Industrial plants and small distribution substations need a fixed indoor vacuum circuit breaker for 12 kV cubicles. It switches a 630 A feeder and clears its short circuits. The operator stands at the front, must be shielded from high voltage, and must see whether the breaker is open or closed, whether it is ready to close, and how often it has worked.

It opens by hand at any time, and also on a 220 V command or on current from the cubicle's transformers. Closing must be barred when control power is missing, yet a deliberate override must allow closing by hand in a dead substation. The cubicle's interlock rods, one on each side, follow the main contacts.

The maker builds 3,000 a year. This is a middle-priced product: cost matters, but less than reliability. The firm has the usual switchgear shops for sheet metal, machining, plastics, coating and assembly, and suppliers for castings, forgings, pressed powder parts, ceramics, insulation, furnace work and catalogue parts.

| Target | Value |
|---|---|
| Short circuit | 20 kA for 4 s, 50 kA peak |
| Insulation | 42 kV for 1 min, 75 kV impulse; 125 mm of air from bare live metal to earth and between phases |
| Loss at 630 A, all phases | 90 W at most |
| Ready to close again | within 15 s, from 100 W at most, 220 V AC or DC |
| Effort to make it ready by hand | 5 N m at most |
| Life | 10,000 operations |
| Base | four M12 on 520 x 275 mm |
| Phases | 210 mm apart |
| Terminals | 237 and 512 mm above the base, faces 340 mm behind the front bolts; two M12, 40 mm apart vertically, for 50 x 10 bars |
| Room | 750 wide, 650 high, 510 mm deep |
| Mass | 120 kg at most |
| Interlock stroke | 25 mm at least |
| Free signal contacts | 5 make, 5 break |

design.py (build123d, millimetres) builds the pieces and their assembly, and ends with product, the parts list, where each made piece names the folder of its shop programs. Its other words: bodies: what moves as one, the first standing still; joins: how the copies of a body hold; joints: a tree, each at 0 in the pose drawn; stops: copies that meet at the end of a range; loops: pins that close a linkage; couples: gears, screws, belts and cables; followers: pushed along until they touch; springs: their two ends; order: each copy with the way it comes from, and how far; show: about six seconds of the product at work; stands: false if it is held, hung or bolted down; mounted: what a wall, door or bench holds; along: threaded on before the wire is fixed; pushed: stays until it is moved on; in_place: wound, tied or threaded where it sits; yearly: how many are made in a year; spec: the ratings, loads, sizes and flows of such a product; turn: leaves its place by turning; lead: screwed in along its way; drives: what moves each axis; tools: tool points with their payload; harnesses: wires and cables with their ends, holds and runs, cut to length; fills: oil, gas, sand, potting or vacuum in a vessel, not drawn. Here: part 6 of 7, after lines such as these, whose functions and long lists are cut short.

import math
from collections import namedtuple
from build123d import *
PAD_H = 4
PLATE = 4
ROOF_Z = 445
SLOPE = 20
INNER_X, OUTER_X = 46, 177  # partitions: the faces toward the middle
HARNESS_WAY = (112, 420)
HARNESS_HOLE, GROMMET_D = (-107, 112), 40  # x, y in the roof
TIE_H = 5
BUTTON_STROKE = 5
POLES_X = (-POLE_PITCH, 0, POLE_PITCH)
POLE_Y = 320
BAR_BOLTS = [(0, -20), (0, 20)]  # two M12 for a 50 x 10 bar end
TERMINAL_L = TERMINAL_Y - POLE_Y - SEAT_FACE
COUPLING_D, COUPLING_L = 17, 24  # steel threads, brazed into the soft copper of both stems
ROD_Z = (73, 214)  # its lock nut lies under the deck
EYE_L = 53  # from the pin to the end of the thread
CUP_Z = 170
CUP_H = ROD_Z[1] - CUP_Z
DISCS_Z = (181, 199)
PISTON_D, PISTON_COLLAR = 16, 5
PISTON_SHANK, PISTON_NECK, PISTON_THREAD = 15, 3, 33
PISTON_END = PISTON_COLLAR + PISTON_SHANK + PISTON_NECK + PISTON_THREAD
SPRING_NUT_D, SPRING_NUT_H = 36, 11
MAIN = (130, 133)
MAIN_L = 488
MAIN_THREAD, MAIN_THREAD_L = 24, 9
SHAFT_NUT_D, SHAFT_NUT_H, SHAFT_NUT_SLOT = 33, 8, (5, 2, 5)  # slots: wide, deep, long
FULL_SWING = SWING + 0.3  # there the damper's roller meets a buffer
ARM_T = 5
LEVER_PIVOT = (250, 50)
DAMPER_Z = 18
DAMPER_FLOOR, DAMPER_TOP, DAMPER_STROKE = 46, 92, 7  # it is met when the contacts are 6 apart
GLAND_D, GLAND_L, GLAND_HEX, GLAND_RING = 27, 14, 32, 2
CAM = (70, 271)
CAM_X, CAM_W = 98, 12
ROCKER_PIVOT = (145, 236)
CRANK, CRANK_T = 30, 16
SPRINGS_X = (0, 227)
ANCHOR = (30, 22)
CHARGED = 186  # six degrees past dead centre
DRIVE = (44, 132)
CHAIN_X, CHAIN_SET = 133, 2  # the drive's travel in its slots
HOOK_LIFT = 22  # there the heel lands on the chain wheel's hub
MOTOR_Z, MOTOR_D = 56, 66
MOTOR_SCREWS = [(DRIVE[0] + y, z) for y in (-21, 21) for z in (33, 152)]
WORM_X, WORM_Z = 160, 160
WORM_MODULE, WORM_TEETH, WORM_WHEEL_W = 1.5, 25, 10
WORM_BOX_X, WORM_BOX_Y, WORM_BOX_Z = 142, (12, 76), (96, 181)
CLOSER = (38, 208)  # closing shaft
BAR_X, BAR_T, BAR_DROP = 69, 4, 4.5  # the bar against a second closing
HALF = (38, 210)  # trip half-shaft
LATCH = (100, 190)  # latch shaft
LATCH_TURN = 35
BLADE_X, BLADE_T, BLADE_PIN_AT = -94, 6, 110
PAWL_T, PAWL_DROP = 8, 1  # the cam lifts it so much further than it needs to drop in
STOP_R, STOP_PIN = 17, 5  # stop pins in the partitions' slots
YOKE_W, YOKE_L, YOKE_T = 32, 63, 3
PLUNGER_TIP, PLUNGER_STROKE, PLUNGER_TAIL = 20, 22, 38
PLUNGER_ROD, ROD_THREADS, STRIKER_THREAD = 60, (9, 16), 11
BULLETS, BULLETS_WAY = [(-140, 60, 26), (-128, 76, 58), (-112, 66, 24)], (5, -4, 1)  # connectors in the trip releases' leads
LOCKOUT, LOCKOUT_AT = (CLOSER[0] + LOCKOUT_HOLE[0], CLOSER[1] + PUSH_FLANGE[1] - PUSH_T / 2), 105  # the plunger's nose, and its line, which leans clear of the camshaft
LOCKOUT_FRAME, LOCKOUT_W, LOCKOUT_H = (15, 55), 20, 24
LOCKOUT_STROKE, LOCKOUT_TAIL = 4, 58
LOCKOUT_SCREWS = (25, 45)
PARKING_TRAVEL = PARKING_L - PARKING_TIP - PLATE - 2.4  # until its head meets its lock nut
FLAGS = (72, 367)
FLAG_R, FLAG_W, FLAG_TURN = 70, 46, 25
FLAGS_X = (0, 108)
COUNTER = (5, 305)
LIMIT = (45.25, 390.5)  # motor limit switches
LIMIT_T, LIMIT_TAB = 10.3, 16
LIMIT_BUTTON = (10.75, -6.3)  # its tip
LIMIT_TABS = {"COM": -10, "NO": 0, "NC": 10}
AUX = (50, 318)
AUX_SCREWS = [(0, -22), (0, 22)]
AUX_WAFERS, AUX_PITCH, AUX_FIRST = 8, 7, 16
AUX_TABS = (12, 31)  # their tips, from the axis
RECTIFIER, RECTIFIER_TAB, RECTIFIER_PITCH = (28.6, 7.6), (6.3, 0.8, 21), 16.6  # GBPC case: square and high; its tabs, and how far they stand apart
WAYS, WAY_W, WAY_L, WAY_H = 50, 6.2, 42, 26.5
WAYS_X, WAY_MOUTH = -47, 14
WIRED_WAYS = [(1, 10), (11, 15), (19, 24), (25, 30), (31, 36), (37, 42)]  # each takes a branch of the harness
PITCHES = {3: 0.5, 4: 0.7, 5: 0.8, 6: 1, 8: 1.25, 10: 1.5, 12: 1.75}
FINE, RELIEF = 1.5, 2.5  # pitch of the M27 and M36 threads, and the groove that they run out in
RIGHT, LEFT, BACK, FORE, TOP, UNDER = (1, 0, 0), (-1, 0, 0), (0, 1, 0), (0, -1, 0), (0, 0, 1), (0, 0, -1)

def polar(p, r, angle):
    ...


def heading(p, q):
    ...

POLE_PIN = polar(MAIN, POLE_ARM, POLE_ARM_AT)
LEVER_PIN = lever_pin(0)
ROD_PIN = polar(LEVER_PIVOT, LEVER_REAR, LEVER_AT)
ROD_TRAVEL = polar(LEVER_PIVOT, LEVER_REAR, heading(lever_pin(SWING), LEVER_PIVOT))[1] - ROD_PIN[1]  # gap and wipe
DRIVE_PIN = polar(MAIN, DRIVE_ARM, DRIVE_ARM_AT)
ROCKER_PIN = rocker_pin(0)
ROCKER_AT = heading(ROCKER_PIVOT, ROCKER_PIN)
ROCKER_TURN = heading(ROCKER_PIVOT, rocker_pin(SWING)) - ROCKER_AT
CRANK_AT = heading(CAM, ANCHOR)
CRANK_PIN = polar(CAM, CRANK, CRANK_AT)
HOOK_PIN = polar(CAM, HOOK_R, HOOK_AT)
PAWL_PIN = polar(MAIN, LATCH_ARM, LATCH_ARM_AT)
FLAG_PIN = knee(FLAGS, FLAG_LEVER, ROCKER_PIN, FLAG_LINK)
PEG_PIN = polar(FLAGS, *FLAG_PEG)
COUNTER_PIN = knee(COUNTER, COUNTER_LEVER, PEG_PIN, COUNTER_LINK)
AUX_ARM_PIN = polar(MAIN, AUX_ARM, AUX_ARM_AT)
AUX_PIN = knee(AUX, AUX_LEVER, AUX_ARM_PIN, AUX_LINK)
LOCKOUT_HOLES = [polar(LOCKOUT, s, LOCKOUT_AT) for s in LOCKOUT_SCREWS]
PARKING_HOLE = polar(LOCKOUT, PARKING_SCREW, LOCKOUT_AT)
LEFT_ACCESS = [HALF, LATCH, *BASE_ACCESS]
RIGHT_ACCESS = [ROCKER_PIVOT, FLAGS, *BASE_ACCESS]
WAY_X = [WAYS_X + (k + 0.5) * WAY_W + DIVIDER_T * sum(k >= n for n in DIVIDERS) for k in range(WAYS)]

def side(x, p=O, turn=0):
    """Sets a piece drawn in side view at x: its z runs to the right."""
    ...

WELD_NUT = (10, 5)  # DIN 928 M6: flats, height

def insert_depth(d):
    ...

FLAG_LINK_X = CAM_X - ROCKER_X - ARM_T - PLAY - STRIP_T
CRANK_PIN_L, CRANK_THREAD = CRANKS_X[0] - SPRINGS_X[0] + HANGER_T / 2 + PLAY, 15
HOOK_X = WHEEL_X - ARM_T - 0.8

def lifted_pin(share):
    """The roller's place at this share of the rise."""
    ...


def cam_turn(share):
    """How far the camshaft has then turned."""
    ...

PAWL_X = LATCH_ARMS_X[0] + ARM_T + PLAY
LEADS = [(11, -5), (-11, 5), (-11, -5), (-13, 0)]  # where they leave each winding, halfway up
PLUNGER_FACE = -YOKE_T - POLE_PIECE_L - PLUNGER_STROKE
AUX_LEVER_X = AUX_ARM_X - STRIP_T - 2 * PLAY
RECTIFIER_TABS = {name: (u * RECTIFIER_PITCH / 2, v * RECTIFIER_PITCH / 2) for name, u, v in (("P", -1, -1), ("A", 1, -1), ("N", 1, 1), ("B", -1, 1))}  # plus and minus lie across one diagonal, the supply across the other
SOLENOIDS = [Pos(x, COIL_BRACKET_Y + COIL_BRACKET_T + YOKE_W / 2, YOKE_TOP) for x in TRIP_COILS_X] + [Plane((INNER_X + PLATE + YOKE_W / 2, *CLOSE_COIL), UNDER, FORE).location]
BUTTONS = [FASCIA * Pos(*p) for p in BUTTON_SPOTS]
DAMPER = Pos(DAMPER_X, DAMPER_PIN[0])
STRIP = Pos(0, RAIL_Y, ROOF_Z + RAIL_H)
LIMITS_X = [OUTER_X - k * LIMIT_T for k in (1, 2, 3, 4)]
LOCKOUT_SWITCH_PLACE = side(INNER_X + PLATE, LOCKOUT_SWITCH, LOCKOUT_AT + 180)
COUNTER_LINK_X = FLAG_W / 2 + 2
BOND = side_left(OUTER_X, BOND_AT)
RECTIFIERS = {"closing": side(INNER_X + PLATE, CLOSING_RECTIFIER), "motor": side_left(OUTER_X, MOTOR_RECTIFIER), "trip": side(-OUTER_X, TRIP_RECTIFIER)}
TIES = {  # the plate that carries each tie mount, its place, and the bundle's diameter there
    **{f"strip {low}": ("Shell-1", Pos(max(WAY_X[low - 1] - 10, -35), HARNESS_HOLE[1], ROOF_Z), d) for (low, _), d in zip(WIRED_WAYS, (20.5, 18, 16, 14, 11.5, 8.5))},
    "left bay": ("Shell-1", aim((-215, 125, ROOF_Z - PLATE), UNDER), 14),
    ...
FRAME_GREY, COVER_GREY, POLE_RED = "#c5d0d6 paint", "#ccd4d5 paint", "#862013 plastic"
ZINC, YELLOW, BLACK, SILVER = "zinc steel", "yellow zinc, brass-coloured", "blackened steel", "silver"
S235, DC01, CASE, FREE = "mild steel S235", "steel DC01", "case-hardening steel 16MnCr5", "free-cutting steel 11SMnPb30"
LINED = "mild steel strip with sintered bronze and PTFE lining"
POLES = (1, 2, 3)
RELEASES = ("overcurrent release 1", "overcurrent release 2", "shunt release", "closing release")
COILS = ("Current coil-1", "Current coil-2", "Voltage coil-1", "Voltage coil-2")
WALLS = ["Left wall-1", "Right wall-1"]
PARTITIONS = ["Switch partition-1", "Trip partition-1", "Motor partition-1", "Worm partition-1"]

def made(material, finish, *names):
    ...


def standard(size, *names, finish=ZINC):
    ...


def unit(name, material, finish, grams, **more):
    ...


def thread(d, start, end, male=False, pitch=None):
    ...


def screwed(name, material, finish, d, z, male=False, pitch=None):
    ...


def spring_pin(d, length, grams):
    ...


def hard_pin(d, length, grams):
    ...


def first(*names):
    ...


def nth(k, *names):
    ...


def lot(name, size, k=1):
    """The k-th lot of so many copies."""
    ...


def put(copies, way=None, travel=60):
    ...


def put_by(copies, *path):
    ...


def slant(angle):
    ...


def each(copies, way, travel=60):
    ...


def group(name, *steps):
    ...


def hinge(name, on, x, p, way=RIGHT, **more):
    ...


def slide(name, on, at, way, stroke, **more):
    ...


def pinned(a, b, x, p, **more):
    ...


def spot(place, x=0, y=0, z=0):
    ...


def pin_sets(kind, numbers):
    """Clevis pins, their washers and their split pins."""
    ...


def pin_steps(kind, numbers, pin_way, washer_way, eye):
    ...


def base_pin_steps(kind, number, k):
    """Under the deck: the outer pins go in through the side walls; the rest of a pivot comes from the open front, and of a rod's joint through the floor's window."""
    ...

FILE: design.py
def pole_steps(k):
    return [
        group(f"moving contact {k}", put(f"Moving stem-{k}"), *each(nth(k, "Stem coupling", "Bellows shield"), UNDER, 150), put(f"Contact-{k}", TOP)),
        group(f"fixed contact {k}", put(f"Fixed stem-{k}"), put(f"Fixed coupling-{k}", TOP), *each([*nth(k + 3, "End cap", "End shield"), f"Fixed contact-{k}"], UNDER, 100)),
        group(f"arc shield {k}", put(f"Arc shield-{k}"), put(f"Shield flange-{k}", TOP)),
        group(f"bottle {k}", put(f"Guide plate-{k}"), *each([*nth(k, "End cap", "End shield", "Bellows"), f"@moving contact {k}", f"Ceramic-{k}", f"@arc shield {k}", f"Ceramic-{k + 3}", f"@fixed contact {k}"], TOP, 160)),
        group(f"interrupter {k}", put(f"@bottle {k}"), put(f"Stem guide-{k}", UNDER, 90), put(lot("Guide screw", 4, k), UNDER)),
        group(f"rod {k}", put(nth(k, "Spring cup", "Rod insert")), put(f"Insulating rod-{k}", TOP), *each(nth(k, "Contact spring", "Spring piston", "Spring nut", "Rod nut"), TOP, 90),
              put(f"Rod nut-{k + 3}", UNDER), put(f"Rod eye-{k}", UNDER)),
        group(f"pole core {k}", put(f"Lower seat-{k}"), put(f"Flexible conductor-{k}", UNDER, 100), *[put(copy, way) for name in ("Conductor washer", "Conductor nut") for copy, way in zip(lot(name, 2, k), (LEFT, RIGHT))], put(lot("Conductor screw", 2, k), TOP),
              put(f"Stem clamp-{k}", RIGHT, 100), put(f"@interrupter {k}", TOP, 100), *each([f"Clamp washer-{k + 6}", f"Clamp screw-{k}"], RIGHT),
              put(lot("Clamp washer", 2, k), UNDER), put(lot("Clamp bolt", 2, k), UNDER), put(f"@rod {k}", UNDER, 80)),
        group(f"pole {k}", put([*lot("Foot insert", 4, k), f"Foot insert-{12 + k}", *lot("Seat insert", 4, k), *lot("Seat insert", 4, k + 3)]), put(f"Pole cylinder-{k}", TOP),
              put(f"@pole core {k}", UNDER, 420), put(lot("Seat screw", 4, k), UNDER, 240), put(f"Upper seat-{k}", TOP, 110), put([*lot("Seat screw", 4, k + 3), f"Stem washer-{k}"], TOP, 120), put(f"Stem screw-{k}", TOP, 130),
              put(lot("Terminal", 2, k), BACK, 80), put(lot("Terminal washer", 4, k), BACK), put(lot("Terminal screw", 4, k), BACK, 100)),
        put(f"@pole {k}", TOP, 560), *[put(lot(name, 4, k), UNDER, 110) for name in ("Pole washer", "Pole screw")], *[put_by(copy, (0, -40, 0), (0, 0, 15), (0, -160, 0)) for copy in nth(12 + k, "Pole washer", "Pole screw")],
        *base_pin_steps("Link", 4 * k, k),
    ]


def toggle_steps(k):
    levers, links, arms = [lot(name, 2, k) for name in ("Pole lever", "Pole link", "Pole arm")]
    return [
        put(f"Spring bracket-{k}", FORE, 220), put(lot("Bracket bolt", 2, k), slant(SLOPE), 30), put(lot("Bracket nut", 2, k), slant(180 + SLOPE), 25),
        group(f"toggle {k}", put([levers[0], arms[0]]), put([f"Lever hub-{k}", f"Pole sleeve-{k}", links[0]], RIGHT), put(lot("Link spacer", 2, k), RIGHT), put(links[1], RIGHT), put([levers[1], arms[1]], RIGHT),
              *pin_steps("Link", range(4 * k - 3, 4 * k), [(60, 0, 0)], [(-30, 0, 0)], TOP)),
        put(f"@toggle {k}", FORE, 350), *base_pin_steps("Pivot", k, k),
    ]


def solenoid_steps(k):
    return [
        group(f"winding {k}", put(f"Bobbin-{k}"), {"put": [COILS[k - 1]], "in_place": "wound"}, put(f"Coil sleeve-{k}", TOP if k < 4 else FORE)),
        group(f"solenoid {k}", put(f"Yoke-{k}"), put(f"Yoke plate-{k}", TOP if k < 4 else FORE), put(f"@winding {k}", RIGHT if k < 4 else TOP),
              *each(nth(k, "Pole piece", "Plunger spring", "Plunger"), UNDER if k < 4 else BACK, 130), *each(nth(k, "Plunger rod", "Plunger washer", "Plunger nut", "Striker"), TOP if k < 4 else FORE)),
    ]


# Supplies, all from the cubicle, which fuses them, by the strip's ways:
#   1, 2: closing, 220 V AC or DC, 0.9 A: anti-pumping relay, limit switch 3 (charged), break contact 8, lockout switch, rectifier, closing release
#   3, 4: motor, 220 V AC or DC, 0.5 A: limit switches 1 and 2 (one in each lead), rectifier, gear motor
#   5, 6: trip, 220 V AC or DC, 0.9 A: make contact 8, rectifier, shunt release
#   7, 8: lockout, 220 V AC or DC, 25 mA: resistors, break contact 7, lockout magnet with its own rectifier
#     these four pass the board's surge suppressors first; each rectifier lies straight across its winding, and takes its current when a contact opens
#   9, 10: limit switch 4 signals "charged"
#   11 to 14: the two overcurrent releases, 5 A from current transformers; the break contacts of the cubicle's relays shunt them until the moment of a trip
#   15: earth
#   19 to 42: six free make and six free break contacts
FREE_CONTACTS = [f"{kind} {end}.{wafer}" for wafer in range(1, 7) for kind in ("make", "break") for end in ("top", "foot")]
CIRCUIT = [  # net, from, to, amps; a number is a way of the strip
    ("CLOSE_A", 1, "J1.4", 0.9), ("CLOSE_B", 2, "J1.7", 0.9), ("CLOSE_OUT", "J1.1", "limit 3.COM", 0.9), ("CHARGED", "limit 3.NO", "break top.8", 0.9),
    ("CLOSE_OPEN", "break foot.8", "lockout switch.COM", 0.9), ("CLOSE_FREE", "lockout switch.NO", "closing rectifier.A", 0.9), ("CLOSE_B", "closing rectifier.B", "J1.6", 0.9),
    ("CLOSE_A", "J1.3", "make top.7", 0.01), ("PUMP", "make foot.7", "J1.2", 0.01),
    ("MOTOR_A", 3, "J1.10", 0.5), ("MOTOR_B", 4, "J1.13", 0.5), ("MOTOR_A", "J1.9", "limit 1.COM", 0.5), ("MOTOR_1", "limit 1.NC", "motor rectifier.A", 0.5),
    ("MOTOR_2", "motor rectifier.B", "limit 2.NC", 0.5), ("MOTOR_B", "limit 2.COM", "J1.12", 0.5),
    ("TRIP_A", 5, "J2.2", 0.9), ("TRIP_B", 6, "J2.5", 0.9), ("TRIP_A", "J2.1", "make top.8", 0.9), ("TRIP_CLOSED", "make foot.8", "trip rectifier.A", 0.9), ("TRIP_B", "trip rectifier.B", "J2.4", 0.9),
    ("TRIP_P", "trip rectifier.P", "coil 3.1", 0.9), ("TRIP_N", "trip rectifier.N", "coil 3.2", 0.9),
    ("LOCK_A", 7, "J2.12", 0.03), ("LOCK_B", 8, "J2.15", 0.03), ("LOCK_OUT", "J2.7", "break top.7", 0.03), ("LOCK_COIL", "break foot.7", "lockout.1", 0.03), ("LOCK_B", "lockout.2", "J2.14", 0.03),
    ("SIGNAL_1", 9, "limit 4.COM", 1), ("SIGNAL_2", 10, "limit 4.NO", 1),
    *[(f"CT{k}_{end}", 8 + 2 * k + end, f"coil {k}.{end}", 5) for k in (1, 2) for end in (1, 2)], ("PE", 15, "earth.1", 0),
    *[(f"X{way}", way, tab, 2) for way, tab in enumerate(FREE_CONTACTS, 19)],
]


def wire_end(copy, by, at, out, **more):
    return {"on": copy, "by": by, "at": at, "out": out, **more}


def strip_pin(way):
    return next(f"ways {low}.{way - low + 1}" for low, high in WIRED_WAYS if low <= way <= high)


def switch_end(copy, place, contact):
    tabs = {name: spot(place, 4 - LIMIT_TAB, LIMIT_TABS[name], LIMIT_T / 2) for name in ("COM", contact)}
    return wire_end(copy, "spade 4.8", tuple((a + b) / 2 for a, b in zip(*tabs.values())), tuple(-place.x_axis.direction), row=tuple(place.y_axis.direction), pins=tabs)


def rectifier_end(name, pins):
    place, mouth = RECTIFIERS[name], RECTIFIER_TAB[2] - 7  # the receptacles go so far over the tabs
    tabs = {pin: spot(place, *RECTIFIER_TABS[pin], mouth) for pin in pins}
    return wire_end(f"Rectifier-{list(RECTIFIERS).index(name) + 1}", "spade 6.3", spot(place, z=mouth), tuple(place.z_axis.direction), row=tuple(place.x_axis.direction), pins=tabs)


def rectified_leads(name, lead, way, amps, holds=()):
    """A winding's own leads, which plug onto its rectifier."""
    return {
        "name": f"{name.capitalize()} leads",
        "after": "End stop-2",
        "ends": {"winding": lead, "rectifier": rectifier_end(name, "PN")},
        "holds": {hold: TIE_HOLDS[hold] for hold in holds},
        "runs": [["winding", *way, "rectifier"]],
        "wires": [[f"{name.upper()}_{pole}", f"winding.{k}", f"rectifier.{pole}", f"1 mm2 {colour}", amps] for k, (pole, colour) in enumerate((("P", "red"), ("N", "black")), 1)],
    }


def bullet_end(k, way):
    """One side of the pair of bullet connectors that a trip release is changed at: the coil's (1) or the harness's (-1)."""
    return {"by": "bullet", "at": BULLETS[k - 1], "out": tuple(way * v for v in BULLETS_WAY), "row": TOP, "pitch": 8, "mates": f"Control.coil {k}" if way > 0 else f"Release {k}.plug"}


def release_leads(k, length):
    """They leave the yoke's open side, and hang down."""
    x, y = LEADS[k - 1]
    hand = math.copysign(1, x)
    place, (size, amps) = SOLENOIDS[k - 1], (1.5, 5) if k < 3 else (1, 0.9)
    return {
        "name": f"Release {k}",
        "after": "End stop-2",
        "ends": {"coil": wire_end(COILS[k - 1], "lead", spot(place, x, y, -YOKE_L / 2), (hand, 0, -1), row=BACK, pitch=3), "plug": bullet_end(k, 1)},
        "runs": [["coil", length, *[spot(place, hand * (YOKE_W / 2 + 3.5), y + back, -YOKE_L - back) for back in (0, 20)], "plug"]],
        "wires": [[net, f"coil.{pin[-1]}", f"plug.{pin[-1]}", f"{size} mm2 black", amps] for net, *pins, _ in CIRCUIT for pin in pins if str(pin).startswith(f"coil {k}")],
    }


def taped(*via):
    return {"via": via, "cover": "tape"}


def through(x):
    return (x, *HARNESS_WAY)


AUX_ROW_X = AUX_FIRST + AUX_PITCH * (AUX_WAFERS - 1) / 2 - OUTER_X
TIE_HOLDS = {name: {"tie": f"Tie mount-{k}", "at": spot(place, z=TIE_H + d / 2), "along": tuple(place.x_axis.direction)} for k, (name, (_, place, d)) in enumerate(TIES.items(), 1)}
CLOSING_LEADS = rectified_leads("closing", wire_end(COILS[3], "lead", spot(SOLENOIDS[3], *LEADS[3], -YOKE_L / 2), TOP, row=BACK, pitch=3), [102, "closing 3", 72], 0.9, ["closing 3"])
MOTOR_LEADS = rectified_leads("motor", wire_end("Gear motor-1", "lead", (OUTER_X - 9, DRIVE[0] + MOTOR_D / 2, MOTOR_Z), BACK, row=RIGHT, pitch=3), [80], 0.5)
HARNESS = {
    "name": "Control",
    "after": "End stop-2",
    "ends": {
        **{f"{kind} {end}": wire_end("Auxiliary switch-1", "spade 4.8", (AUX_ROW_X, AUX[0] + u * AUX_TABS[0], AUX[1] + s * AUX_TABS[1]), (0, 0, s), row=RIGHT, pitch=AUX_PITCH)
           for kind, u in (("make", -1), ("break", 1)) for end, s in (("top", 1), ("foot", -1))},
        **{ref: {"board": "Control board-1", "ref": ref, "keyed": "coding pins", "fitted_in_place": True} for ref in ("J1", "J2")},
        **{f"ways {low}": wire_end(f"Rail terminal-{(low + high) // 2}", "ferrule", spot(STRIP, (WAY_X[low - 1] + WAY_X[high - 1]) / 2, WAY_L / 2, WAY_MOUTH), BACK, row=RIGHT, pitch=WAY_W) for low, high in WIRED_WAYS},
        **{f"limit {k}": switch_end(f"Limit switch-{k}", side(LIMITS_X[k - 1], LIMIT), contact) for k, contact in enumerate(("NC", "NC", "NO", "NO"), 1)},
        **{f"{name} rectifier": rectifier_end(name, pins) for name, pins in zip(RECTIFIERS, ("AB", "AB", "PANB"))},
        **{f"coil {k}": bullet_end(k, -1) for k in (1, 2, 3)},
        "lockout": wire_end("Lockout magnet-1", "lead", spot(side(INNER_X + PLATE, LOCKOUT, LOCKOUT_AT), LOCKOUT_FRAME[1] - 4, -LOCKOUT_W / 2, LOCKOUT_H / 2), slant(LOCKOUT_AT - 70), row=RIGHT, pitch=3),
        "lockout switch": switch_end("Lockout switch-1", LOCKOUT_SWITCH_PLACE, "NO"),
        "earth": wire_end("Bond screw-1", "ring M5", spot(BOND), TOP, row=LEFT),
    },
    "holds": {
        **{name: hold for name, hold in TIE_HOLDS.items() if name not in CLOSING_LEADS["holds"]},
        "fork": {"at": (-128, HARNESS_WAY[0], 412), "along": (-1, 0, -3)},
        "switch fork": {"at": (AUX_ROW_X, HARNESS_WAY[0], 382), "along": UNDER},
        "closing fork": {"at": through(INNER_X - 4), "along": RIGHT},
        "limit fork": {"at": (OUTER_X - 2 * LIMIT_T, 42, 428), "along": FORE},
        "coil fork": {"at": (-166, 90, 92), "along": UNDER},
    },
    "runs": [
        taped("fork", 121, (HARNESS_HOLE[0] - 5, HARNESS_HOLE[1], ROOF_Z - 2), "strip 1"),
        *[taped(f"strip {a}", length, f"strip {b}") for (a, _), (b, _), length in zip(WIRED_WAYS, WIRED_WAYS[1:], (46, 50, 37.5, 40, 37.5))],
        *[[f"strip {low}", length, f"ways {low}"] for (low, _), length in zip(WIRED_WAYS, (50, 52, 55, 55, 55, 56))],
        taped("fork", 95, through(-OUTER_X - 2), "left bay"), taped("left bay", 86, "board 1"), taped("board 1", 51, "board 2"), ["board 1", 75, "J1"], ["board 2", 85, "J2"],
        taped("fork", 31.5, "switch fork"), ["switch fork", 90, "make top"], ["switch fork", 60, "break top"],
        taped("switch fork", 103, "switch"), ["switch", 105, "make foot"], ["switch", 80, "break foot"],
        taped("switch", 140, "releases"), taped("releases", 74, "coil fork"), *[["coil fork", length, f"coil {k}"] for k, length in enumerate((85, 55), 1)],
        ["releases", 70, "trip rectifier"], ["trip rectifier", 130, "coil 3"],
        taped("fork", 142, (-90, HARNESS_WAY[0], 408), through(-INNER_X - 2), "roof 1"), taped("roof 1", 44, "closing fork"), taped("closing fork", 52, "roof 2"),
        taped("closing fork", 52, "closing 1"), taped("closing 1", 58, "closing 2"), ["closing 2", 87, "closing rectifier"],
        taped("closing 1", 64, "lockout fork"), ["lockout fork", 68, "lockout"], ["lockout fork", 100, "lockout switch"],
        taped("roof 2", 38.5, "roof 3"), taped("roof 3", 91, "limit fork"), *[["limit fork", length, f"limit {k}"] for k, length in enumerate((58, 58, 60, 65), 1)],
        ["roof 3", 70, "earth"], taped("roof 3", 130, "motor 1"), taped("motor 1", 81, "motor 2"), taped("motor 2", 140, "motor 3"), taped("motor 3", 86, "motor 4"), ["motor 4", 85, "motor rectifier"],
    ],
    "wires": [[net, strip_pin(a) if isinstance(a, int) else a, b, {0: "1.5 mm2 green-yellow", 5: "1.5 mm2 black"}.get(amps, "1 mm2 black"), amps] for net, a, b, amps in CIRCUIT],
}


def hangers(turn):
    """The hangers swing freely on their pins, in line with the springs, as the camshaft turns."""
    lean = heading(polar(CAM, CRANK, CRANK_AT - turn), ANCHOR) - CRANK_AT
    return {f"{end} hanger {k}": angle for end, angle in (("upper", turn + lean), ("lower", lean)) for k in (1, 2)}


def cam_to(turn, seconds, more=None):
    return {"move": {**({"charging": turn} if turn <= CHARGED else {"camshaft": turn - CHARGED}), **hangers(turn), **(more or {})}, "seconds": seconds, "steady": True}


def closing(share):
    """The cam has lifted the rocker by this share of its rise."""
    return cam_to(cam_turn(share), 0.08, {"rocker": heading(ROCKER_PIVOT, lifted_pin(share)) - ROCKER_AT})


MOTOR = "permanent-magnet gear motor 220 V DC 70 W, 17 rpm, 25 N m, with overrunning clutch, hardened shaft 20 with tongue 6"
LOCKOUT_MAGNET = "push-pull solenoid 110 V AC or DC 2.7 W with built-in bridge rectifier, continuous duty, frame 40 x 20 x 24, conical pole, stroke 4, with return spring"
LOCKOUT_CONTACT = "snap-action microswitch V3, plunger, light force 0.25 N, 5 A 250 V, tabs 4.8 underneath"
COUNTER_UNIT = "mechanical stroke counter, five digits"
LIMIT_SWITCH = "snap-action microswitch V3 with blow-out magnet, plunger, 5 A 250 V DC, tabs 4.8 underneath"
AUXILIARY = "rotary auxiliary switch, 8 make and 8 break contacts, 10 A 250 V, tabs 4.8"

product = {
    "name": "Fixed vacuum circuit breaker 12 kV 630 A 20 kA",
    "yearly": 3000,
    "pieces": {
        **made(S235, FRAME_GREY, "Floor", "Shell", "Left wall", "Right wall", "Switch partition", "Trip partition", "Motor partition", "Worm partition", "Lever lug", "Anchor lug", "Main housing", "Cam housing", "Damper seat"),
        **screwed("Mounting pad", S235, FRAME_GREY, 12, (0, PAD_H + 12)),
        **made(DC01, COVER_GREY, "Cover"),
        **made("PC-ABS V0", "#dde6e8 plastic", "Fascia", "Board tray"),
        **made("PET", "#cfcdd8 plastic", "Header label", "Rating label", "Warning label", "Spring label"),
        "Open button": {"folder": "button", "material": "PC-ABS V0", "finish": "#c8202f plastic"},
        "Close button": {"folder": "button", "material": "PC-ABS V0", "finish": "#0a8038 plastic"},
        **made("PC-ABS V0", "#12905e plastic", "Position flag"),
        **made("PC-ABS V0", "#ea6428 plastic", "Charge flag"),
        **made("cast epoxy", POLE_RED, "Pole cylinder", "Insulating rod"),
        **made("PC V0", POLE_RED, "Pole cap"),
        **screwed("Foot insert", "brass C360", "brass", 10, (0, insert_depth(10))),
        **screwed("Seat insert", "brass C360", "brass", 8, (0, insert_depth(8))),
        **made("aluminium A356", SILVER, "Upper seat", "Lower seat"),
        "Terminal": {"folder": "terminal", "material": "aluminium 6101-T6", "finish": SILVER, "threads": [thread(12, (*p, TERMINAL_L - 25), (*p, TERMINAL_L)) for p in BAR_BOLTS]},
        **made("ceramic Al2O3", "white", "Ceramic"),
        **made("stainless steel 304L", "nickel", "End cap", "End shield", "Arc shield"),
        **made("copper OFHC", "copper", "Shield flange"),

        **made("stainless steel 304L", "stainless steel", "Bellows"),
        **made("stainless steel 304L", "nickel", "Bellows shield"),
        **made("copper OFHC", SILVER, "Fixed stem", "Moving stem"),
        **made("copper-chromium contact", "copper", "Contact"),
        **made("copper ETP", SILVER, "Stem clamp"),
        **made("PA6", "white plastic", "Stem guide", "Side bush"),
        **screwed("Stem coupling", "stainless steel 304L", "nickel", 12, (0, COUPLING_L)),
        **screwed("Spring piston", "steel C45", ZINC, 12, (PISTON_END - PISTON_THREAD - PISTON_NECK / 2, PISTON_END), True),
        **screwed("Spring nut", FREE, ZINC, SPRING_NUT_D, (0, SPRING_NUT_H), True, FINE),
        **screwed("Spring cup", FREE, ZINC, SPRING_NUT_D, (DISCS_Z[1] + PISTON_COLLAR + FINE - CUP_Z, CUP_H), pitch=FINE),
        **screwed("Rod insert", FREE, ZINC, 12, (0, insert_depth(12))),
        **screwed("Rod eye", "steel C45", ZINC, 12, (14, EYE_L), True),
        "Main shaft": {"folder": "main_shaft", "material": "steel C45", "finish": BLACK,
                       "threads": [thread(MAIN_THREAD, (0, 0, s * MAIN_L / 2), (0, 0, s * (MAIN_L / 2 - MAIN_THREAD_L + FINE)), True, FINE) for s in (-1, 1)]},
        **screwed("Shaft nut", FREE, BLACK, MAIN_THREAD, (0, SHAFT_NUT_H), pitch=FINE),
        **made("steel C45", BLACK, "Camshaft", "End washer", "Drive arm", "Crank", "Drive wheel", "Chain wheel", "Drive sprocket", "Hanger"),
        **screwed("Crank pin", "steel C45", BLACK, 8, (CRANK_PIN_L + 1.5, CRANK_PIN_L + CRANK_THREAD), True),
        **made("structural steel S355", ZINC, "Pole arm", "Latch arm", "Switch arm", "Pole link", "Pole lever", "Rocker", "Drive link", "Closing bar", "Spring bracket"),
        **made(CASE, YELLOW, "Left journal", "Trip journal", "Motor journal", "Right journal"),
        **made(FREE, YELLOW, "Pole sleeve", "Switch sleeve", "Latch sleeve", "Thrust ring", "End collar", "Link spacer", "Lever hub", "Rocker hub", "Long cam sleeve", "Middle cam sleeve", "Short cam sleeve", "Bar sleeve", "Short rocker sleeve", "Long rocker sleeve"),
        **made(S235, ZINC, "Side shaft", "Side lever"),
        **made("sintered steel", ZINC, "Flag lever", "Switch lever"),
        **made("sintered steel", BLACK, "Anchor bush"),
        **made(CASE, BLACK, "Link pin", "Pivot pin", "Anchor pin", "Roller pin", "Drive pin", "Pawl pin", "Damper pin", "Cam", "Rocker shaft", "Drive hook"),
        **made(CASE, "bright steel", "Cam roller", "Holding roller", "Damper roller", "Wheel pin", "Damper piston"),
        **made(CASE, ZINC, "Closing latch", "Half shaft", "Latch shaft", "Latch blade", "Holding pawl", "Worm"),
        **made("steel C45", ZINC, "Push plate", "Trip paddle", "Trip lever"),
        **made(DC01, ZINC, "Flag finger", "Coil bracket", "Yoke", "Yoke plate", "Switch plate", "Flag link", "Switch link", "Counter bracket", "Stop bracket", "Bearing plate"),
        **made(FREE, ZINC, "Pole piece", "Flag shaft", "Flag sleeve", "Push rod", "Trip rod", "Trip stud", "Closing shaft", "Link stud"),
        **screwed("Plunger", "cold-heading steel C10C", ZINC, 4, (PLUNGER_FACE - ROD_THREADS[0], PLUNGER_FACE)),
        "Plunger rod": {"folder": "plunger_rod", "material": "stainless steel 304", "finish": "stainless steel",
                        "threads": [thread(4, (0, 0, a), (0, 0, b), True) for a, b in ((0, ROD_THREADS[0]), (PLUNGER_ROD - ROD_THREADS[1], PLUNGER_ROD))]},
        **screwed("Striker", "brass C360", "brass", 4, (0, STRIKER_THREAD)),
        **screwed("Damper body", FREE, ZINC, GLAND_D, (DAMPER_TOP - DAMPER_Z + GLAND_RING - GLAND_L + FINE, DAMPER_TOP - DAMPER_Z), pitch=FINE),
        **screwed("Damper gland", "brass C360", "brass", GLAND_D, (-GLAND_L, -FINE), True, FINE),
        **made("spring steel", BLACK, "Closing spring", "Opening spring", "Damper spring", "Shaft spring", "Latch spring", "Pawl spring", "Hook spring", "Holding spring", "Bar spring"),
        **made("stainless steel 304", "stainless steel", "Button spring", "Plunger spring", "Counter link"),
        **made("aluminium 6061-T6", "aluminium", "Worm box", "Worm box plug"),
        **made("bronze CuAl10", "bronze", "Worm wheel"),
        **made("bronze CuSn12", "bronze", "Link bush"),
        **made("bronze CuSn12", "nickel", "Worm bush"),
        **made("PA6-GF30 V0", "black plastic", "Bobbin"),
        **made("copper winding", "copper", "Current coil", "Voltage coil"),
        **made("FR4", "green plastic", "Control board"),
        **made("copper-chromium contact", "copper", "Fixed contact"),
        **made("stainless steel 304L", "nickel", "Guide plate"),
        **screwed("Earth pad", "stainless steel 304L", "stainless steel", 12, (0, PAD_H + 12)),
        **made("steel C45", YELLOW, "Backstop housing"),
        **made(S235, FRAME_GREY, "Buffer stud"),
        **made(CASE, "bright steel", "Backstop race"),
        **made("bronze CuSn12", "bronze", "Clutch bush"),
        **made("insulation winding", "#c8742a plastic", "Coil sleeve"),
        **screwed("Fixed coupling", "stainless steel 304L", "nickel", 10, (0, COUPLING_L)),
        **made(CASE, BLACK, "Drive shaft"),
        **made("steel C45", BLACK, "Drive coupling"),

        # Screws and nuts without a spring washer or lock nut go in with medium-strength threadlocker
        **standard("ISO4762 M3x4", "Switch plate screw", "Counter screw"),
        **standard("ISO4762 M3x5", "Flag screw"),
        **standard("ISO4762 M3x8", "Lockout screw"),
        **standard("ISO4762 M3x16", "Parking screw"),
        **standard("ISO4762 M3x20", "Lockout switch screw"),
        **standard("ISO4762 M3x50", "Limit screw"),
        **standard("ISO4762 M4x6", "Yoke screw", "Guide screw"),
        **standard("ISO4762 M4x8", "Coil bracket screw", "Closing yoke screw", "Counter bracket screw", "Stop bracket screw"),
        **standard("ISO4762 M4x12", "Auxiliary screw", "Tray screw", "Bearing plate screw"),
        **standard("ISO4762 M4x20", "Lever screw"),
        **standard("ISO4762 M5x8", "Rail screw"),
        **standard("ISO4762 M5x12", "Paddle screw", "Bond screw", "Rectifier screw"),
        **standard("ISO4762 M6x14", "Cover screw", finish="nickel"),
        **standard("ISO4762 M6x16", "Damper screw"),
        **standard("ISO4762 M6x25", "Clamp bolt"),
        **standard("ISO4762 M6x40", "Clamp screw"),
        **standard("ISO4762 M8x25", "Seat screw"),
        **standard("ISO4762 M8x30", "Conductor screw"),
        **standard("ISO4762 M8x60", "Terminal screw"),
        **standard("ISO4762 M10x25", "Pole screw"),
        **standard("ISO4762 M10x35", "Stem screw"),
        **standard("ISO7380 M5x10", "Backstop screw"),
        **standard("ISO10642 M8x20", "End screw", finish=BLACK),
        **standard("ISO4026 M4x20", "Stop screw"),
        **standard("ISO4017 M6x16", "Drive screw"),
        **standard("ISO4017 M8x20", "Bracket bolt"),
        **standard("ISO4017 M12x20", "Earth bolt"),
        **standard("TAPPING 2.9x9.5", "Fascia screw", "Board screw"),
        **standard("ISO4032 M3", "Limit nut", "Lockout switch nut", "Parking nut"),
        **standard("ISO4032 M4", "Plunger nut", "Lever nut", "Stop nut", "Bearing plate nut"),
        **standard("ISO4032 M5", "Bond nut"),
        **standard("ISO4032 M8", "Conductor nut", "Bracket nut"),
        **standard("ISO4032 M12", "Rod nut"),
        **standard("ISO7040 M8", "Crank nut"),
        **standard("ISO7089 M4", "Yoke washer"),
        **standard("ISO7089 M5", "Paddle washer"),
        **standard("ISO7089 M6", "Drive washer"),
        **standard("ISO7089 M10", "Pole washer"),
        **standard("ISO7089 M10", "Link washer", finish=BLACK),
        **standard("ISO7089 M12", "Earth washer", "Pivot washer"),
        **standard("ISO7089 M20", "Cam washer"),
        **standard("DIN6799 4", "Stud clip"),
        **standard("DIN6799 6", "Button clip", "Pawl clip", "Flag clip"),
        **standard("DIN6799 8", "Anchor clip"),
        **standard("DIN6799 9", "Rocker clip", "Drive clip", "Shaft clip"),
        **standard("DIN6799 12", "Drive shaft clip"),
        **standard("ISO2338 4x16", "Flag stop pin"),
        **standard("ISO2338 5x26", "Finger pin"),
        **standard("ISO2338 6x45", "Lifting pin"),
        **standard("ORING 11.5x2", "Damper seal", finish="black rubber"),
        **dict.fromkeys(("Terminal washer", "Conductor washer"), unit("conical spring washer DIN 6796 M8, 8.4 x 18 x 2", "spring steel", ZINC, 3.1)),
        "Clamp washer": unit("conical spring washer DIN 6796 M6, 6.4 x 14 x 1.5", "spring steel", ZINC, 1.4),
        "Stem washer": unit("conical spring washer DIN 6796 M10, 10.5 x 23 x 2.5", "spring steel", ZINC, 6.5),
        "Cover peg": unit("self-clinching flush pilot pin 5 x 8, knurled head", "stainless steel 304", COVER_GREY, 1.2),
        "Cover washer": unit("large washer M6, 6.4 x 16 x 1.6", "steel", "nickel", 2.1),
        "Cover nut": unit("square weld nut DIN 928 M6", "mild steel", FRAME_GREY, 2.6, threads=[thread(6, (0, 0, 0), (0, 0, WELD_NUT[1]))]),
        "Limit washer": unit("large washer ISO 7093 M3, 3.2 x 9 x 0.8", "steel", ZINC, 0.35),
        "Bond washer": unit("serrated lock washer DIN 6798 A M5, for earthing", "spring steel", ZINC, 0.4),
        "Crank washer": unit("large washer ISO 7093 M8, 8.4 x 24 x 2", "steel", ZINC, 6.2),
        "Hanger washer": unit("small washer ISO 7092 M14, 15 x 24 x 2.5", "steel", ZINC, 5.4),
        "Closing stop pin": hard_pin(STOP_PIN, 24, 3.7),
        "Latch stop pin": hard_pin(STOP_PIN, 50, 7.7),
        "Hook pin": hard_pin(8, 18, 7),
        "Flag pin": spring_pin(3, 16, 0.5),
        "Blade pin": spring_pin(3, 24, 0.8),
        "Closing latch pin": spring_pin(4, 20, 1.2),
        "Side pin": spring_pin(5, 26, 2.4),
        **{f"{kind} split pin": unit(f"opened split pin ISO1234 3.2 x 20, in {d} mm pin", "mild steel", BLACK, 1.4, set=True) for kind, d in (("Link", 10), ("Pivot", 12))},
        "Flexible conductor": unit("laminated flexible copper connector 40 x 8, 800 A, press-welded ends", "copper", "copper", 350),
        "Contact spring": unit("stack of ten disc springs DIN 2093 B, 31.5 x 16.3 x 1.25, 1910 N, 21.5 free", "spring steel", BLACK, 56),
        "Key": unit("parallel key DIN 6885 A 5 x 5 x 16", "steel C45", "bright steel", 2.9),
        "Main bearing": unit("drawn cup needle bearing HK3520, 35 x 42 x 20", "steel", "bright steel", 44),
        "Cam bearing": unit("drawn cup needle bearing HK2512, 25 x 32 x 12", "steel", "bright steel", 20),
        "Inner ring": unit("hardened inner ring LR 20 x 25 x 12.5", "bearing steel 100Cr6", "bright steel", 16.3),
        "Backstop": unit("drawn cup roller clutch with needle bearings HFL3030, 30 x 37 x 30, 90 N m", "steel", "bright steel", 51),
        "Wheel ring": unit("hardened inner ring LR 20 x 25 x 20.5", "bearing steel 100Cr6", "bright steel", 27.4),
        "Roller clutch": unit("drawn cup roller clutch HF1616, 16 x 22 x 16", "steel", "bright steel", 14),
        "Wheel bush": unit("wrapped composite bush 25 x 28 x 20", LINED, "tin-plated steel", 18.7),
        "Worm tail bush": unit("flanged composite bush 12 x 14 x 9, flange 20", LINED, "tin-plated steel", 4),
        "Worm circlip": unit("shaft circlip DIN 471 14 x 1, groove 13.4 x 1.1", "spring steel", "blackened spring steel", 0.65),
        "Gland ring": unit("flat sealing ring DIN 7603 27 x 32 x 2, copper, for M27", "copper", "copper", 3.9),
        "Drive bush": unit("sintered bronze bush 16 x 22 x 6", "sintered bronze", "bronze", 7.1),
        "Shaft bush": unit("flanged sintered bush 12 x 18 x 8, flange 24 x 3, oiled iron", "sintered steel", "bright steel", 10.5),
        "Flag bush": unit("flanged plastic bush 8 x 12 x 8, flange 16 x 2", "acetal (POM)", "grey plastic", 1),
        "Chain": unit("roller chain 08B-1, simplex, 42 pitches", "steel", "grey steel", 374),
        "Gear motor": unit(MOTOR, "aluminium", "aluminium", 2500, threads=[thread(6, (y - DRIVE[0], z - DRIVE[1], 0), (y - DRIVE[0], z - DRIVE[1], 11)) for y, z in MOTOR_SCREWS]),
        "Motor shaft": unit(MOTOR, "steel", BLACK, 90),
        "Lockout magnet": unit(LOCKOUT_MAGNET, "steel", ZINC, 80, threads=[thread(3, (x, 0, 0), (x, 0, 4.5)) for x in LOCKOUT_SCREWS]),
        "Lockout plunger": unit(LOCKOUT_MAGNET, "steel", ZINC, 15),
        "Lockout switch": unit(LOCKOUT_CONTACT, "PBT", "#39478c plastic", 6.1),
        "Lockout switch plunger": unit(LOCKOUT_CONTACT, "PBT", "red plastic", 0.1),
        "Rectifier": unit("bridge rectifier GBPC1510, 1000 V 15 A, insulated case 2.5 kV, tabs 6.3", "cast epoxy", "black plastic", 16),
        "Counter": unit(COUNTER_UNIT, "ABS", "#3c3e46 plastic", 30),
        "Counter lever": unit(COUNTER_UNIT, "steel", ZINC, 3),
        "Limit switch": unit(LIMIT_SWITCH, "PBT", "#39478c plastic", 6.1),
        "Limit plunger": unit(LIMIT_SWITCH, "PBT", "red plastic", 0.1),
        "Auxiliary switch": unit(AUXILIARY, "PC", "light grey plastic", 260, threads=[thread(4, (*p, 0), (*p, 9)) for p in AUX_SCREWS]),
        "Auxiliary rotor": unit(AUXILIARY, "steel", ZINC, 40),
        "Rail": unit("top hat rail IEC 60715 35 x 15 x 1.5, slotted", "aluminium", "#dfe3e7 paint", 75),
        "Rail terminal": unit("low rail terminal 4 mm2 32 A, 6.2 wide", "PA6 V0", "#d5deea plastic", 7),
        "Strip divider": unit("divider plate for rail terminals, 2.5 wide", "PA6 V0", "#d5deea plastic", 2),
        "End stop": unit("end stop clip for 35 mm rail, 8 wide", "PA6 V0", "#d5deea plastic", 7),
        "Hole plug": unit("hole plug for a 26 mm hole", "PA6", "#c5d0d6 plastic", 1.8),
        "Large hole plug": unit("hole plug for a 50 mm hole", "PA6", "#c5d0d6 plastic", 4.7),
        "Plunger washer": unit("rubber washer 4 x 8 x 1.5, 70 Shore A", "rubber NBR", "black rubber", 0.07),
        "Buffer": unit("polyurethane buffer ring 14 x 26 x 17.5, 90 Shore A", "rubber PU", "black rubber", 8),
        "Grommet": unit("rubber grommet for a 40 mm hole, 36 bore, 4 mm panel", "rubber", "black rubber", 4),
        "Tie mount": unit("self-adhesive cable tie mount 25 x 25", "PA6", "white plastic", 1.3),
    },
    "bodies": {  # rollers and loose pins turn by themselves, but go with the body that carries them
        "frame": ["Floor-1"],
        "charging": first("Chain wheel", "Wheel bush"),
        "camshaft": [*first("Camshaft", "Cam", "Long cam sleeve", "Middle cam sleeve", "Short cam sleeve", "Backstop race", "Flag finger", "Finger pin", "Inner ring", "Cam washer", "Wheel ring", "Drive wheel", "Hook pin", "Wheel pin", "Holding roller"),
                     *[copy for k in (1, 2) for copy in nth(k, "Crank", "End washer", "End screw", "Crank pin", "Hanger washer", "Crank washer", "Crank nut")]],
        "drive hook": ["Drive hook-1"],
        "drive shaft": first("Motor shaft", "Drive coupling", "Drive shaft", "Drive shaft clip", "Drive sprocket", "Key"),
        "worm wheel": [*first("Worm wheel", "Roller clutch"), *lot("Clutch bush", 2)],
        "hand worm": first("Worm", "Worm circlip"),
        **{f"upper hanger {k}": [f"Hanger-{2 * k - 1}"] for k in (1, 2)},
        **{f"lower hanger {k}": [f"Hanger-{2 * k}"] for k in (1, 2)},
        "rocker": [*lot("Rocker", 2), *first("Rocker hub", "Cam roller", "Roller pin", "Drive clip")],
        "drive links": [*lot("Drive link", 2), "Drive pin-1", "Drive clip-2"],
        "main shaft": [*first("Main shaft", "Switch sleeve", "Switch arm", "Left journal", "Latch sleeve", "Trip journal", "Motor journal", "Drive arm", "Right journal", "Pawl pin", "Damper pin", "Damper roller", "Link stud", "Stud clip"),
                       *lot("Pole arm", 6), *lot("Pole sleeve", 3), *lot("Thrust ring", 3), *[copy for k in (1, 2) for copy in nth(k, "Latch arm", "End collar", "Shaft nut", "Side shaft", "Side lever", "Side pin", "Pawl clip")]],
        **{f"toggle {k}": [*lot("Pole link", 2, k), *lot("Link spacer", 2, k), *sum(pin_sets("Link", (4 * k - 3, 4 * k - 2)), [])] for k in POLES},
        **{f"lever {k}": [*lot("Pole lever", 2, k), f"Lever hub-{k}", *sum(pin_sets("Link", (4 * k - 1, 4 * k)), [])] for k in POLES},
        **{f"rod {k}": [*nth(k, "Insulating rod", "Spring cup", "Spring nut", "Rod insert", "Rod eye"), f"Rod nut-{k + 3}"] for k in POLES},
        **{f"contact {k}": [*nth(k, "Moving stem", "Contact", "Stem coupling", "Bellows shield", "Stem clamp", "Clamp screw", "Spring piston", "Rod nut"), *lot("Clamp bolt", 2, k), *lot("Clamp washer", 2, k), f"Clamp washer-{k + 6}"] for k in POLES},
        "holding pawl": ["Holding pawl-1"],
        "closing bar": ["Closing bar-1"],
        "damper": ["Damper piston-1"],
        "half shaft": [*first("Half shaft", "Trip lever", "Trip stud"), *lot("Trip paddle", 2), *lot("Paddle washer", 3), *lot("Paddle screw", 3), *lot("Shaft clip", 2)],
        "latch shaft": [*first("Latch shaft", "Latch blade", "Blade pin", "Latch stop pin"), *lot("Shaft clip", 2, 2)],
        "closing shaft": [*first("Closing shaft", "Closing latch", "Closing latch pin", "Closing stop pin", "Push plate"), *nth(4, "Paddle washer", "Paddle screw"), *lot("Shaft clip", 2, 3)],
        "open button": ["Open button-1", "Trip rod-1", "Button clip-1"],
        "close button": ["Close button-1", "Push rod-1", "Button clip-2"],
        **{name: nth(k, "Plunger", "Plunger rod", "Plunger washer", "Plunger nut", "Striker") for k, name in enumerate(RELEASES, 1)},
        "lockout": ["Lockout plunger-1"],
        "lockout switch": ["Lockout switch plunger-1"],
        "parking screw": ["Parking screw-1"],
        "flag link": ["Flag link-1", "Link bush-3"],
        "position flag": [*first("Flag shaft", "Position flag", "Flag pin", "Flag lever", "Lever screw", "Lever nut"), *lot("Flag clip", 2), *nth(3, "Link stud", "Stud clip")],
        "charge flag": [*first("Flag sleeve", "Charge flag", "Flag screw", "Switch plate"), *lot("Switch plate screw", 2)],
        **{f"limit switch {k}": [f"Limit plunger-{k}"] for k in (1, 2, 3, 4)},
        "counter link": ["Counter link-1"],
        "counter": ["Counter lever-1"],
        "switch link": ["Switch link-1", *lot("Link bush", 2)],
        "auxiliary switch": [*first("Auxiliary rotor", "Switch lever"), *nth(2, "Lever screw", "Lever nut", "Link stud", "Stud clip")],
    },
    "joins": [
        *[[copy, plate, "weld"] for copy in WALLS + PARTITIONS for plate in first("Floor", "Shell")],  # MAG stitches
        *[[copy, "Floor-1", "weld"] for copy in ["Shell-1", "Damper seat-1", *lot("Mounting pad", 4), *lot("Cover nut", 2), *lot("Lever lug", 6), *lot("Anchor lug", 4)]],
        *[[copy, "Shell-1", "weld"] for copy in ["Earth pad-1", *lot("Lever lug", 6)]],
        *[[copy, "Trip partition-1", "weld"] for copy in lot("Buffer stud", 2)],
        *[[copy, wall, "weld"] for copy, wall in zip([*lot("Main housing", 4), "Cam housing-1"], [*PARTITIONS, "Motor partition-1"])],
        *[[*nth(k, "Main bearing", "Main housing"), "press"] for k in (1, 2, 3, 4)],
        *[[copy, wall, "press"] for copy, wall in zip(lot("Shaft bush", 6) + lot("Flag bush", 3), 2 * PARTITIONS[:2] + first("Bearing plate", "Worm partition") + PARTITIONS[1:])],
        *[[copy, wall, "snap"] for copy, wall in zip(lot("Side bush", 2), WALLS)],
        *[[copy, WALLS[k >= len(LEFT_ACCESS)], "snap"] for k, copy in enumerate(lot("Hole plug", len(LEFT_ACCESS + RIGHT_ACCESS)))],
        ["Large hole plug-1", "Right wall-1", "snap"],
        *[[copy, "Cover-1", "press"] for copy in lot("Cover peg", 2)],
        *[[copy, "Worm partition-1", "press"] for copy in first("Lifting pin", "Flag stop pin")],
        *[[copy, "Fascia-1", "glue"] for copy in first("Header label", "Rating label", "Warning label")],
        ["Spring label-1", "Shell-1", "glue"],
        *[[f"Tie mount-{k}", plate, "glue"] for k, (plate, _, _) in enumerate(TIES.values(), 1)],
        *[[copy, "Rail-1", "clamp"] for copy in lot("End stop", 2)],
        *[[copy, f"Pole cylinder-{k}", "overmould"] for k in POLES for copy in [*lot("Foot insert", 4, k), f"Foot insert-{12 + k}", *lot("Seat insert", 4, k), *lot("Seat insert", 4, k + 3)]],
        *[[*nth(k, a, b), how] for k in POLES for a, b, how in (
            ("Pole cap", "Pole cylinder", "snap"), ("Spring cup", "Insulating rod", "overmould"), ("Rod insert", "Insulating rod", "overmould"), ("Stem clamp", "Moving stem", "clamp"), ("Contact", "Moving stem", "braze"),
            ("Stem coupling", "Moving stem", "braze"), ("Bellows shield", "Moving stem", "braze"), ("Bellows", "End cap", "braze"), ("Guide plate", "End cap", "braze"),
            ("Fixed contact", "Fixed stem", "braze"), ("Arc shield", "Shield flange", "braze"), ("Shield flange", "Ceramic", "braze"))],
        *[[f"{a}-{k + 3}", f"{b}-{k}", "braze"] for k in POLES for a, b in (("Ceramic", "Shield flange"), ("End cap", "Fixed stem"))],
        *[[*nth(k, name, "End cap"), "braze"] for k in range(1, 7) for name in ("Ceramic", "End shield")],
        *[[*nth(k, a, b), how] for k in (1, 2) for a, b, how in (("Side lever", "Side shaft", "weld"), ("Side pin", "Side shaft", "press"), ("Crank pin", "Crank", "press"))],
        *[[*first(a, b), "press"] for a, b in (("Cam bearing", "Cam housing"), ("Backstop", "Backstop housing"))],
        *[[*first(a, b), "press"] for a, b in (
            ("Finger pin", "Cam"), ("Hook pin", "Drive wheel"), ("Wheel pin", "Drive wheel"), ("Worm box plug", "Worm box"), ("Drive bush", "Worm box"), ("Worm bush", "Worm box"), ("Roller clutch", "Worm wheel"),
            ("Wheel bush", "Chain wheel"), ("Worm tail bush", "Worm box"), ("Trip rod", "Open button"), ("Push rod", "Close button"), ("Trip stud", "Trip lever"),
            ("Closing latch pin", "Closing shaft"), ("Closing stop pin", "Closing latch"), ("Blade pin", "Latch shaft"), ("Latch stop pin", "Latch blade"), ("Flag pin", "Flag shaft"))],
        *[[f"Lever hub-{k}", lever, "press"] for k in POLES for lever in lot("Pole lever", 2, k)],
        *[["Rocker hub-1", rocker, "press"] for rocker in lot("Rocker", 2)],
        ["Drive bush-2", "Worm box plug-1", "press"],
        *[[bush, "Worm wheel-1", "press"] for bush in lot("Clutch bush", 2)],
        ["Worm circlip-1", "Worm-1", "snap"],  # it is opened with pliers, and springs into its groove
        *[[stud, lever, "press"] for stud, lever in zip(lot("Link stud", 3), first("Switch arm", "Switch lever", "Flag lever"))],
        *[[bush, link, "press"] for bush, link in zip(lot("Link bush", 3), first("Switch link", "Switch link", "Flag link"))],
        *[[*nth(k, a, "Yoke plate"), how] for k in (1, 2, 3, 4) for a, how in (("Yoke", "weld"), ("Pole piece", "press"))],
    ],
    "joints": [
        hinge("charging", "frame", CHAIN_X, CAM, LEFT, range=[0, CHARGED]),  # one charge; before it the chain wheel runs idle for the rest of a turn, until its tooth meets the hook
        hinge("camshaft", "charging", CHAIN_X, CAM, LEFT, range=[0, 360 - CHARGED], after={"charging": CHARGED, **hangers(CHARGED), "lockout": LOCKOUT_STROKE, "close button": BUTTON_STROKE}),  # it runs in the frame, and the springs turn it on ahead of the chain wheel; a fast closing carries it some 85 degrees further, into the next charge, where the backstop holds it
        hinge("drive hook", "camshaft", HOOK_X + ARM_T / 2, HOOK_PIN, range=[0, HOOK_LIFT]),
        hinge("drive shaft", "frame", WORM_BOX_X + 4, DRIVE, LEFT),
        hinge("worm wheel", "frame", WORM_X, DRIVE, LEFT),  # its roller clutch turns the drive shaft, keeps it from running back, and lets the motor overrun
        hinge("hand worm", "frame", WORM_X, (WORM_BOX_Y[0] + 6, WORM_Z), BACK),
        *[hinge(f"upper hanger {k}", "camshaft", x, CRANK_PIN) for k, x in enumerate(SPRINGS_X, 1)],
        *[hinge(f"lower hanger {k}", "frame", x, ANCHOR, range=[-7, 7]) for k, x in enumerate(SPRINGS_X, 1)],
        hinge("rocker", "frame", CAM_X, ROCKER_PIVOT, range=[0, ROCKER_TURN + 0.2]),
        hinge("drive links", "rocker", CAM_X, ROCKER_PIN),
        hinge("main shaft", "frame", 0, MAIN, range=[0, FULL_SWING]),
        *[joint for k, x in zip(POLES, POLES_X) for joint in (
            hinge(f"toggle {k}", "main shaft", x, POLE_PIN), hinge(f"lever {k}", "frame", x, LEVER_PIVOT),
            slide(f"rod {k}", "frame", (x, POLE_Y, ROD_Z[1]), TOP, ROD_TRAVEL + 0.1), slide(f"contact {k}", f"rod {k}", (x, POLE_Y, ROD_Z[1]), UNDER, 4))],
        hinge("holding pawl", "main shaft", PAWL_X + PAWL_T / 2, PAWL_PIN, LEFT, range=[-10, 110]),
        slide("damper", "frame", spot(DAMPER, z=DAMPER_TOP), TOP, DAMPER_STROKE),
        slide("open button", "frame", spot(BUTTONS[0]), BACK, BUTTON_STROKE),
        slide("close button", "frame", spot(BUTTONS[1]), BACK, BUTTON_STROKE, after={"lockout": LOCKOUT_STROKE}),
        *[slide(name, "frame", spot(place), TOP, PLUNGER_STROKE) for name, place in zip(RELEASES[:3], SOLENOIDS)],
        slide(RELEASES[3], "frame", spot(SOLENOIDS[3]), FORE, PLUNGER_STROKE, after={"lockout": LOCKOUT_STROKE}),
        slide("lockout", "frame", (INNER_X + PLATE + LOCKOUT_H / 2, *LOCKOUT_HOLES[0]), slant(LOCKOUT_AT), LOCKOUT_STROKE),
        slide("lockout switch", "frame", spot(LOCKOUT_SWITCH_PLACE, 8, LIMIT_BUTTON[1], LIMIT_T / 2), slant(LOCKOUT_AT), 2.2),
        {**hinge("parking screw", "frame", INNER_X + PLATE / 2, PARKING_HOLE, range=[0, 360 * PARKING_TRAVEL / PITCHES[3]], after={"lockout": LOCKOUT_STROKE}, holds_by=first("Parking nut", "Parking screw")), "type": "screw", "pitch": PITCHES[3]},
        hinge("half shaft", "frame", BLADE_X, HALF, LEFT, range=[0, 19.5]),
        hinge("latch shaft", "frame", BLADE_X, LATCH, LEFT, range=[0, LATCH_TURN], after={"open button": BUTTON_STROKE}),  # any trip release frees it too, and the holding pawl turns it
        hinge("closing shaft", "frame", CAM_X, CLOSER, LEFT, range=[0, 19]),
        hinge("closing bar", "frame", BAR_X + BAR_T / 2, ROCKER_PIVOT, range=[0, BAR_DROP]),
        hinge("flag link", "rocker", FLAG_LINK_X + 1, ROCKER_PIN),
        hinge("position flag", "frame", FLAGS_X[0], FLAGS, LEFT),
        hinge("charge flag", "frame", FLAGS_X[1], FLAGS, range=[0, FLAG_TURN + 1]),
        *[slide(f"limit switch {k}", "frame", (x + LIMIT_T / 2, LIMIT[0] + 8, LIMIT[1] - 6.3), FORE, 2.2) for k, x in enumerate(LIMITS_X, 1)],
        hinge("counter link", "position flag", FLAG_W / 2 - 1, PEG_PIN),
        hinge("counter", "frame", 12, COUNTER, LEFT),
        hinge("switch link", "main shaft", AUX_LEVER_X + 1.5, AUX_ARM_PIN),
        hinge("auxiliary switch", "frame", 15 - OUTER_X, AUX, LEFT),
    ],
    "stops": [{"joint": "latch shaft", "at": LATCH_TURN, "between": first("Latch blade", "Buffer")}, {"joint": "main shaft", "at": FULL_SWING, "between": ["Damper roller-1", "Buffer-2"]},
              {"joint": "drive hook", "at": HOOK_LIFT, "between": first("Drive hook", "Chain wheel")}],
    "loops": [
        pinned("drive links", "main shaft", CAM_X, DRIVE_PIN),
        *[pinned(f"toggle {k}", f"lever {k}", x, LEVER_PIN) for k, x in zip(POLES, POLES_X)],
        *[pinned(f"rod {k}", f"lever {k}", x, ROD_PIN, type="slot", along=BACK) for k, x in zip(POLES, POLES_X)],
        pinned("flag link", "position flag", FLAG_LINK_X + 1, FLAG_PIN),
        pinned("counter link", "counter", COUNTER_LINK_X + 3, COUNTER_PIN),
        pinned("switch link", "auxiliary switch", AUX_LEVER_X + 1.5, AUX_PIN),
    ],
    "couples": [
        {"follows": "drive shaft", "drive": "charging", "between": first("Drive sprocket", "Chain wheel"), "belt": "Chain-1"},
        {"follows": "worm wheel", "drive": "hand worm", "ratio": 1 / WORM_TEETH, "between": first("Worm wheel", "Worm")},
    ],
    "followers": [
        {"joint": "rocker", "between": first("Cam roller", "Cam"), "pushed": True},  # the opening springs press it back, by 1.6 degrees of the main shaft onto the holding pawl, and home when that lets go
        {"joint": "drive hook", "between": first("Drive hook", "Chain wheel", "Lifting pin"), "toward": -1},
        *[{"joint": f"contact {k}", "between": nth(k, "Contact", "Fixed contact"), "toward": -1} for k in POLES],
        {"joint": "holding pawl", "between": first("Holding pawl", "Latch shaft"), "toward": 1},
        {"joint": "damper", "between": first("Damper piston", "Damper roller"), "toward": 1},
        {"joint": "half shaft", "between": first("Trip stud", "Trip rod"), "pushed": True},  # the button or any release turns it, and its spring turns it back at once
        *[{"joint": "half shaft", "between": [lever, f"Striker-{k}"], "pushed": True} for k, lever in enumerate([*lot("Trip paddle", 2), "Trip lever-1"], 1)],
        {"joint": "closing shaft", "between": ["Push plate-1", "Push rod-1", "Striker-4"], "toward": -1},
        {"joint": "closing bar", "between": first("Closing bar", "Roller pin", "Push plate"), "toward": 1},
        {"joint": "charge flag", "between": first("Charge flag", "Flag finger"), "toward": -1},
        {"joint": "lockout switch", "between": first("Lockout switch plunger", "Lockout plunger"), "toward": -1},
        *[{"joint": f"limit switch {k}", "between": [f"Limit plunger-{k}", "Switch plate-1"], "toward": -1} for k in (1, 2, 3, 4)],
    ],
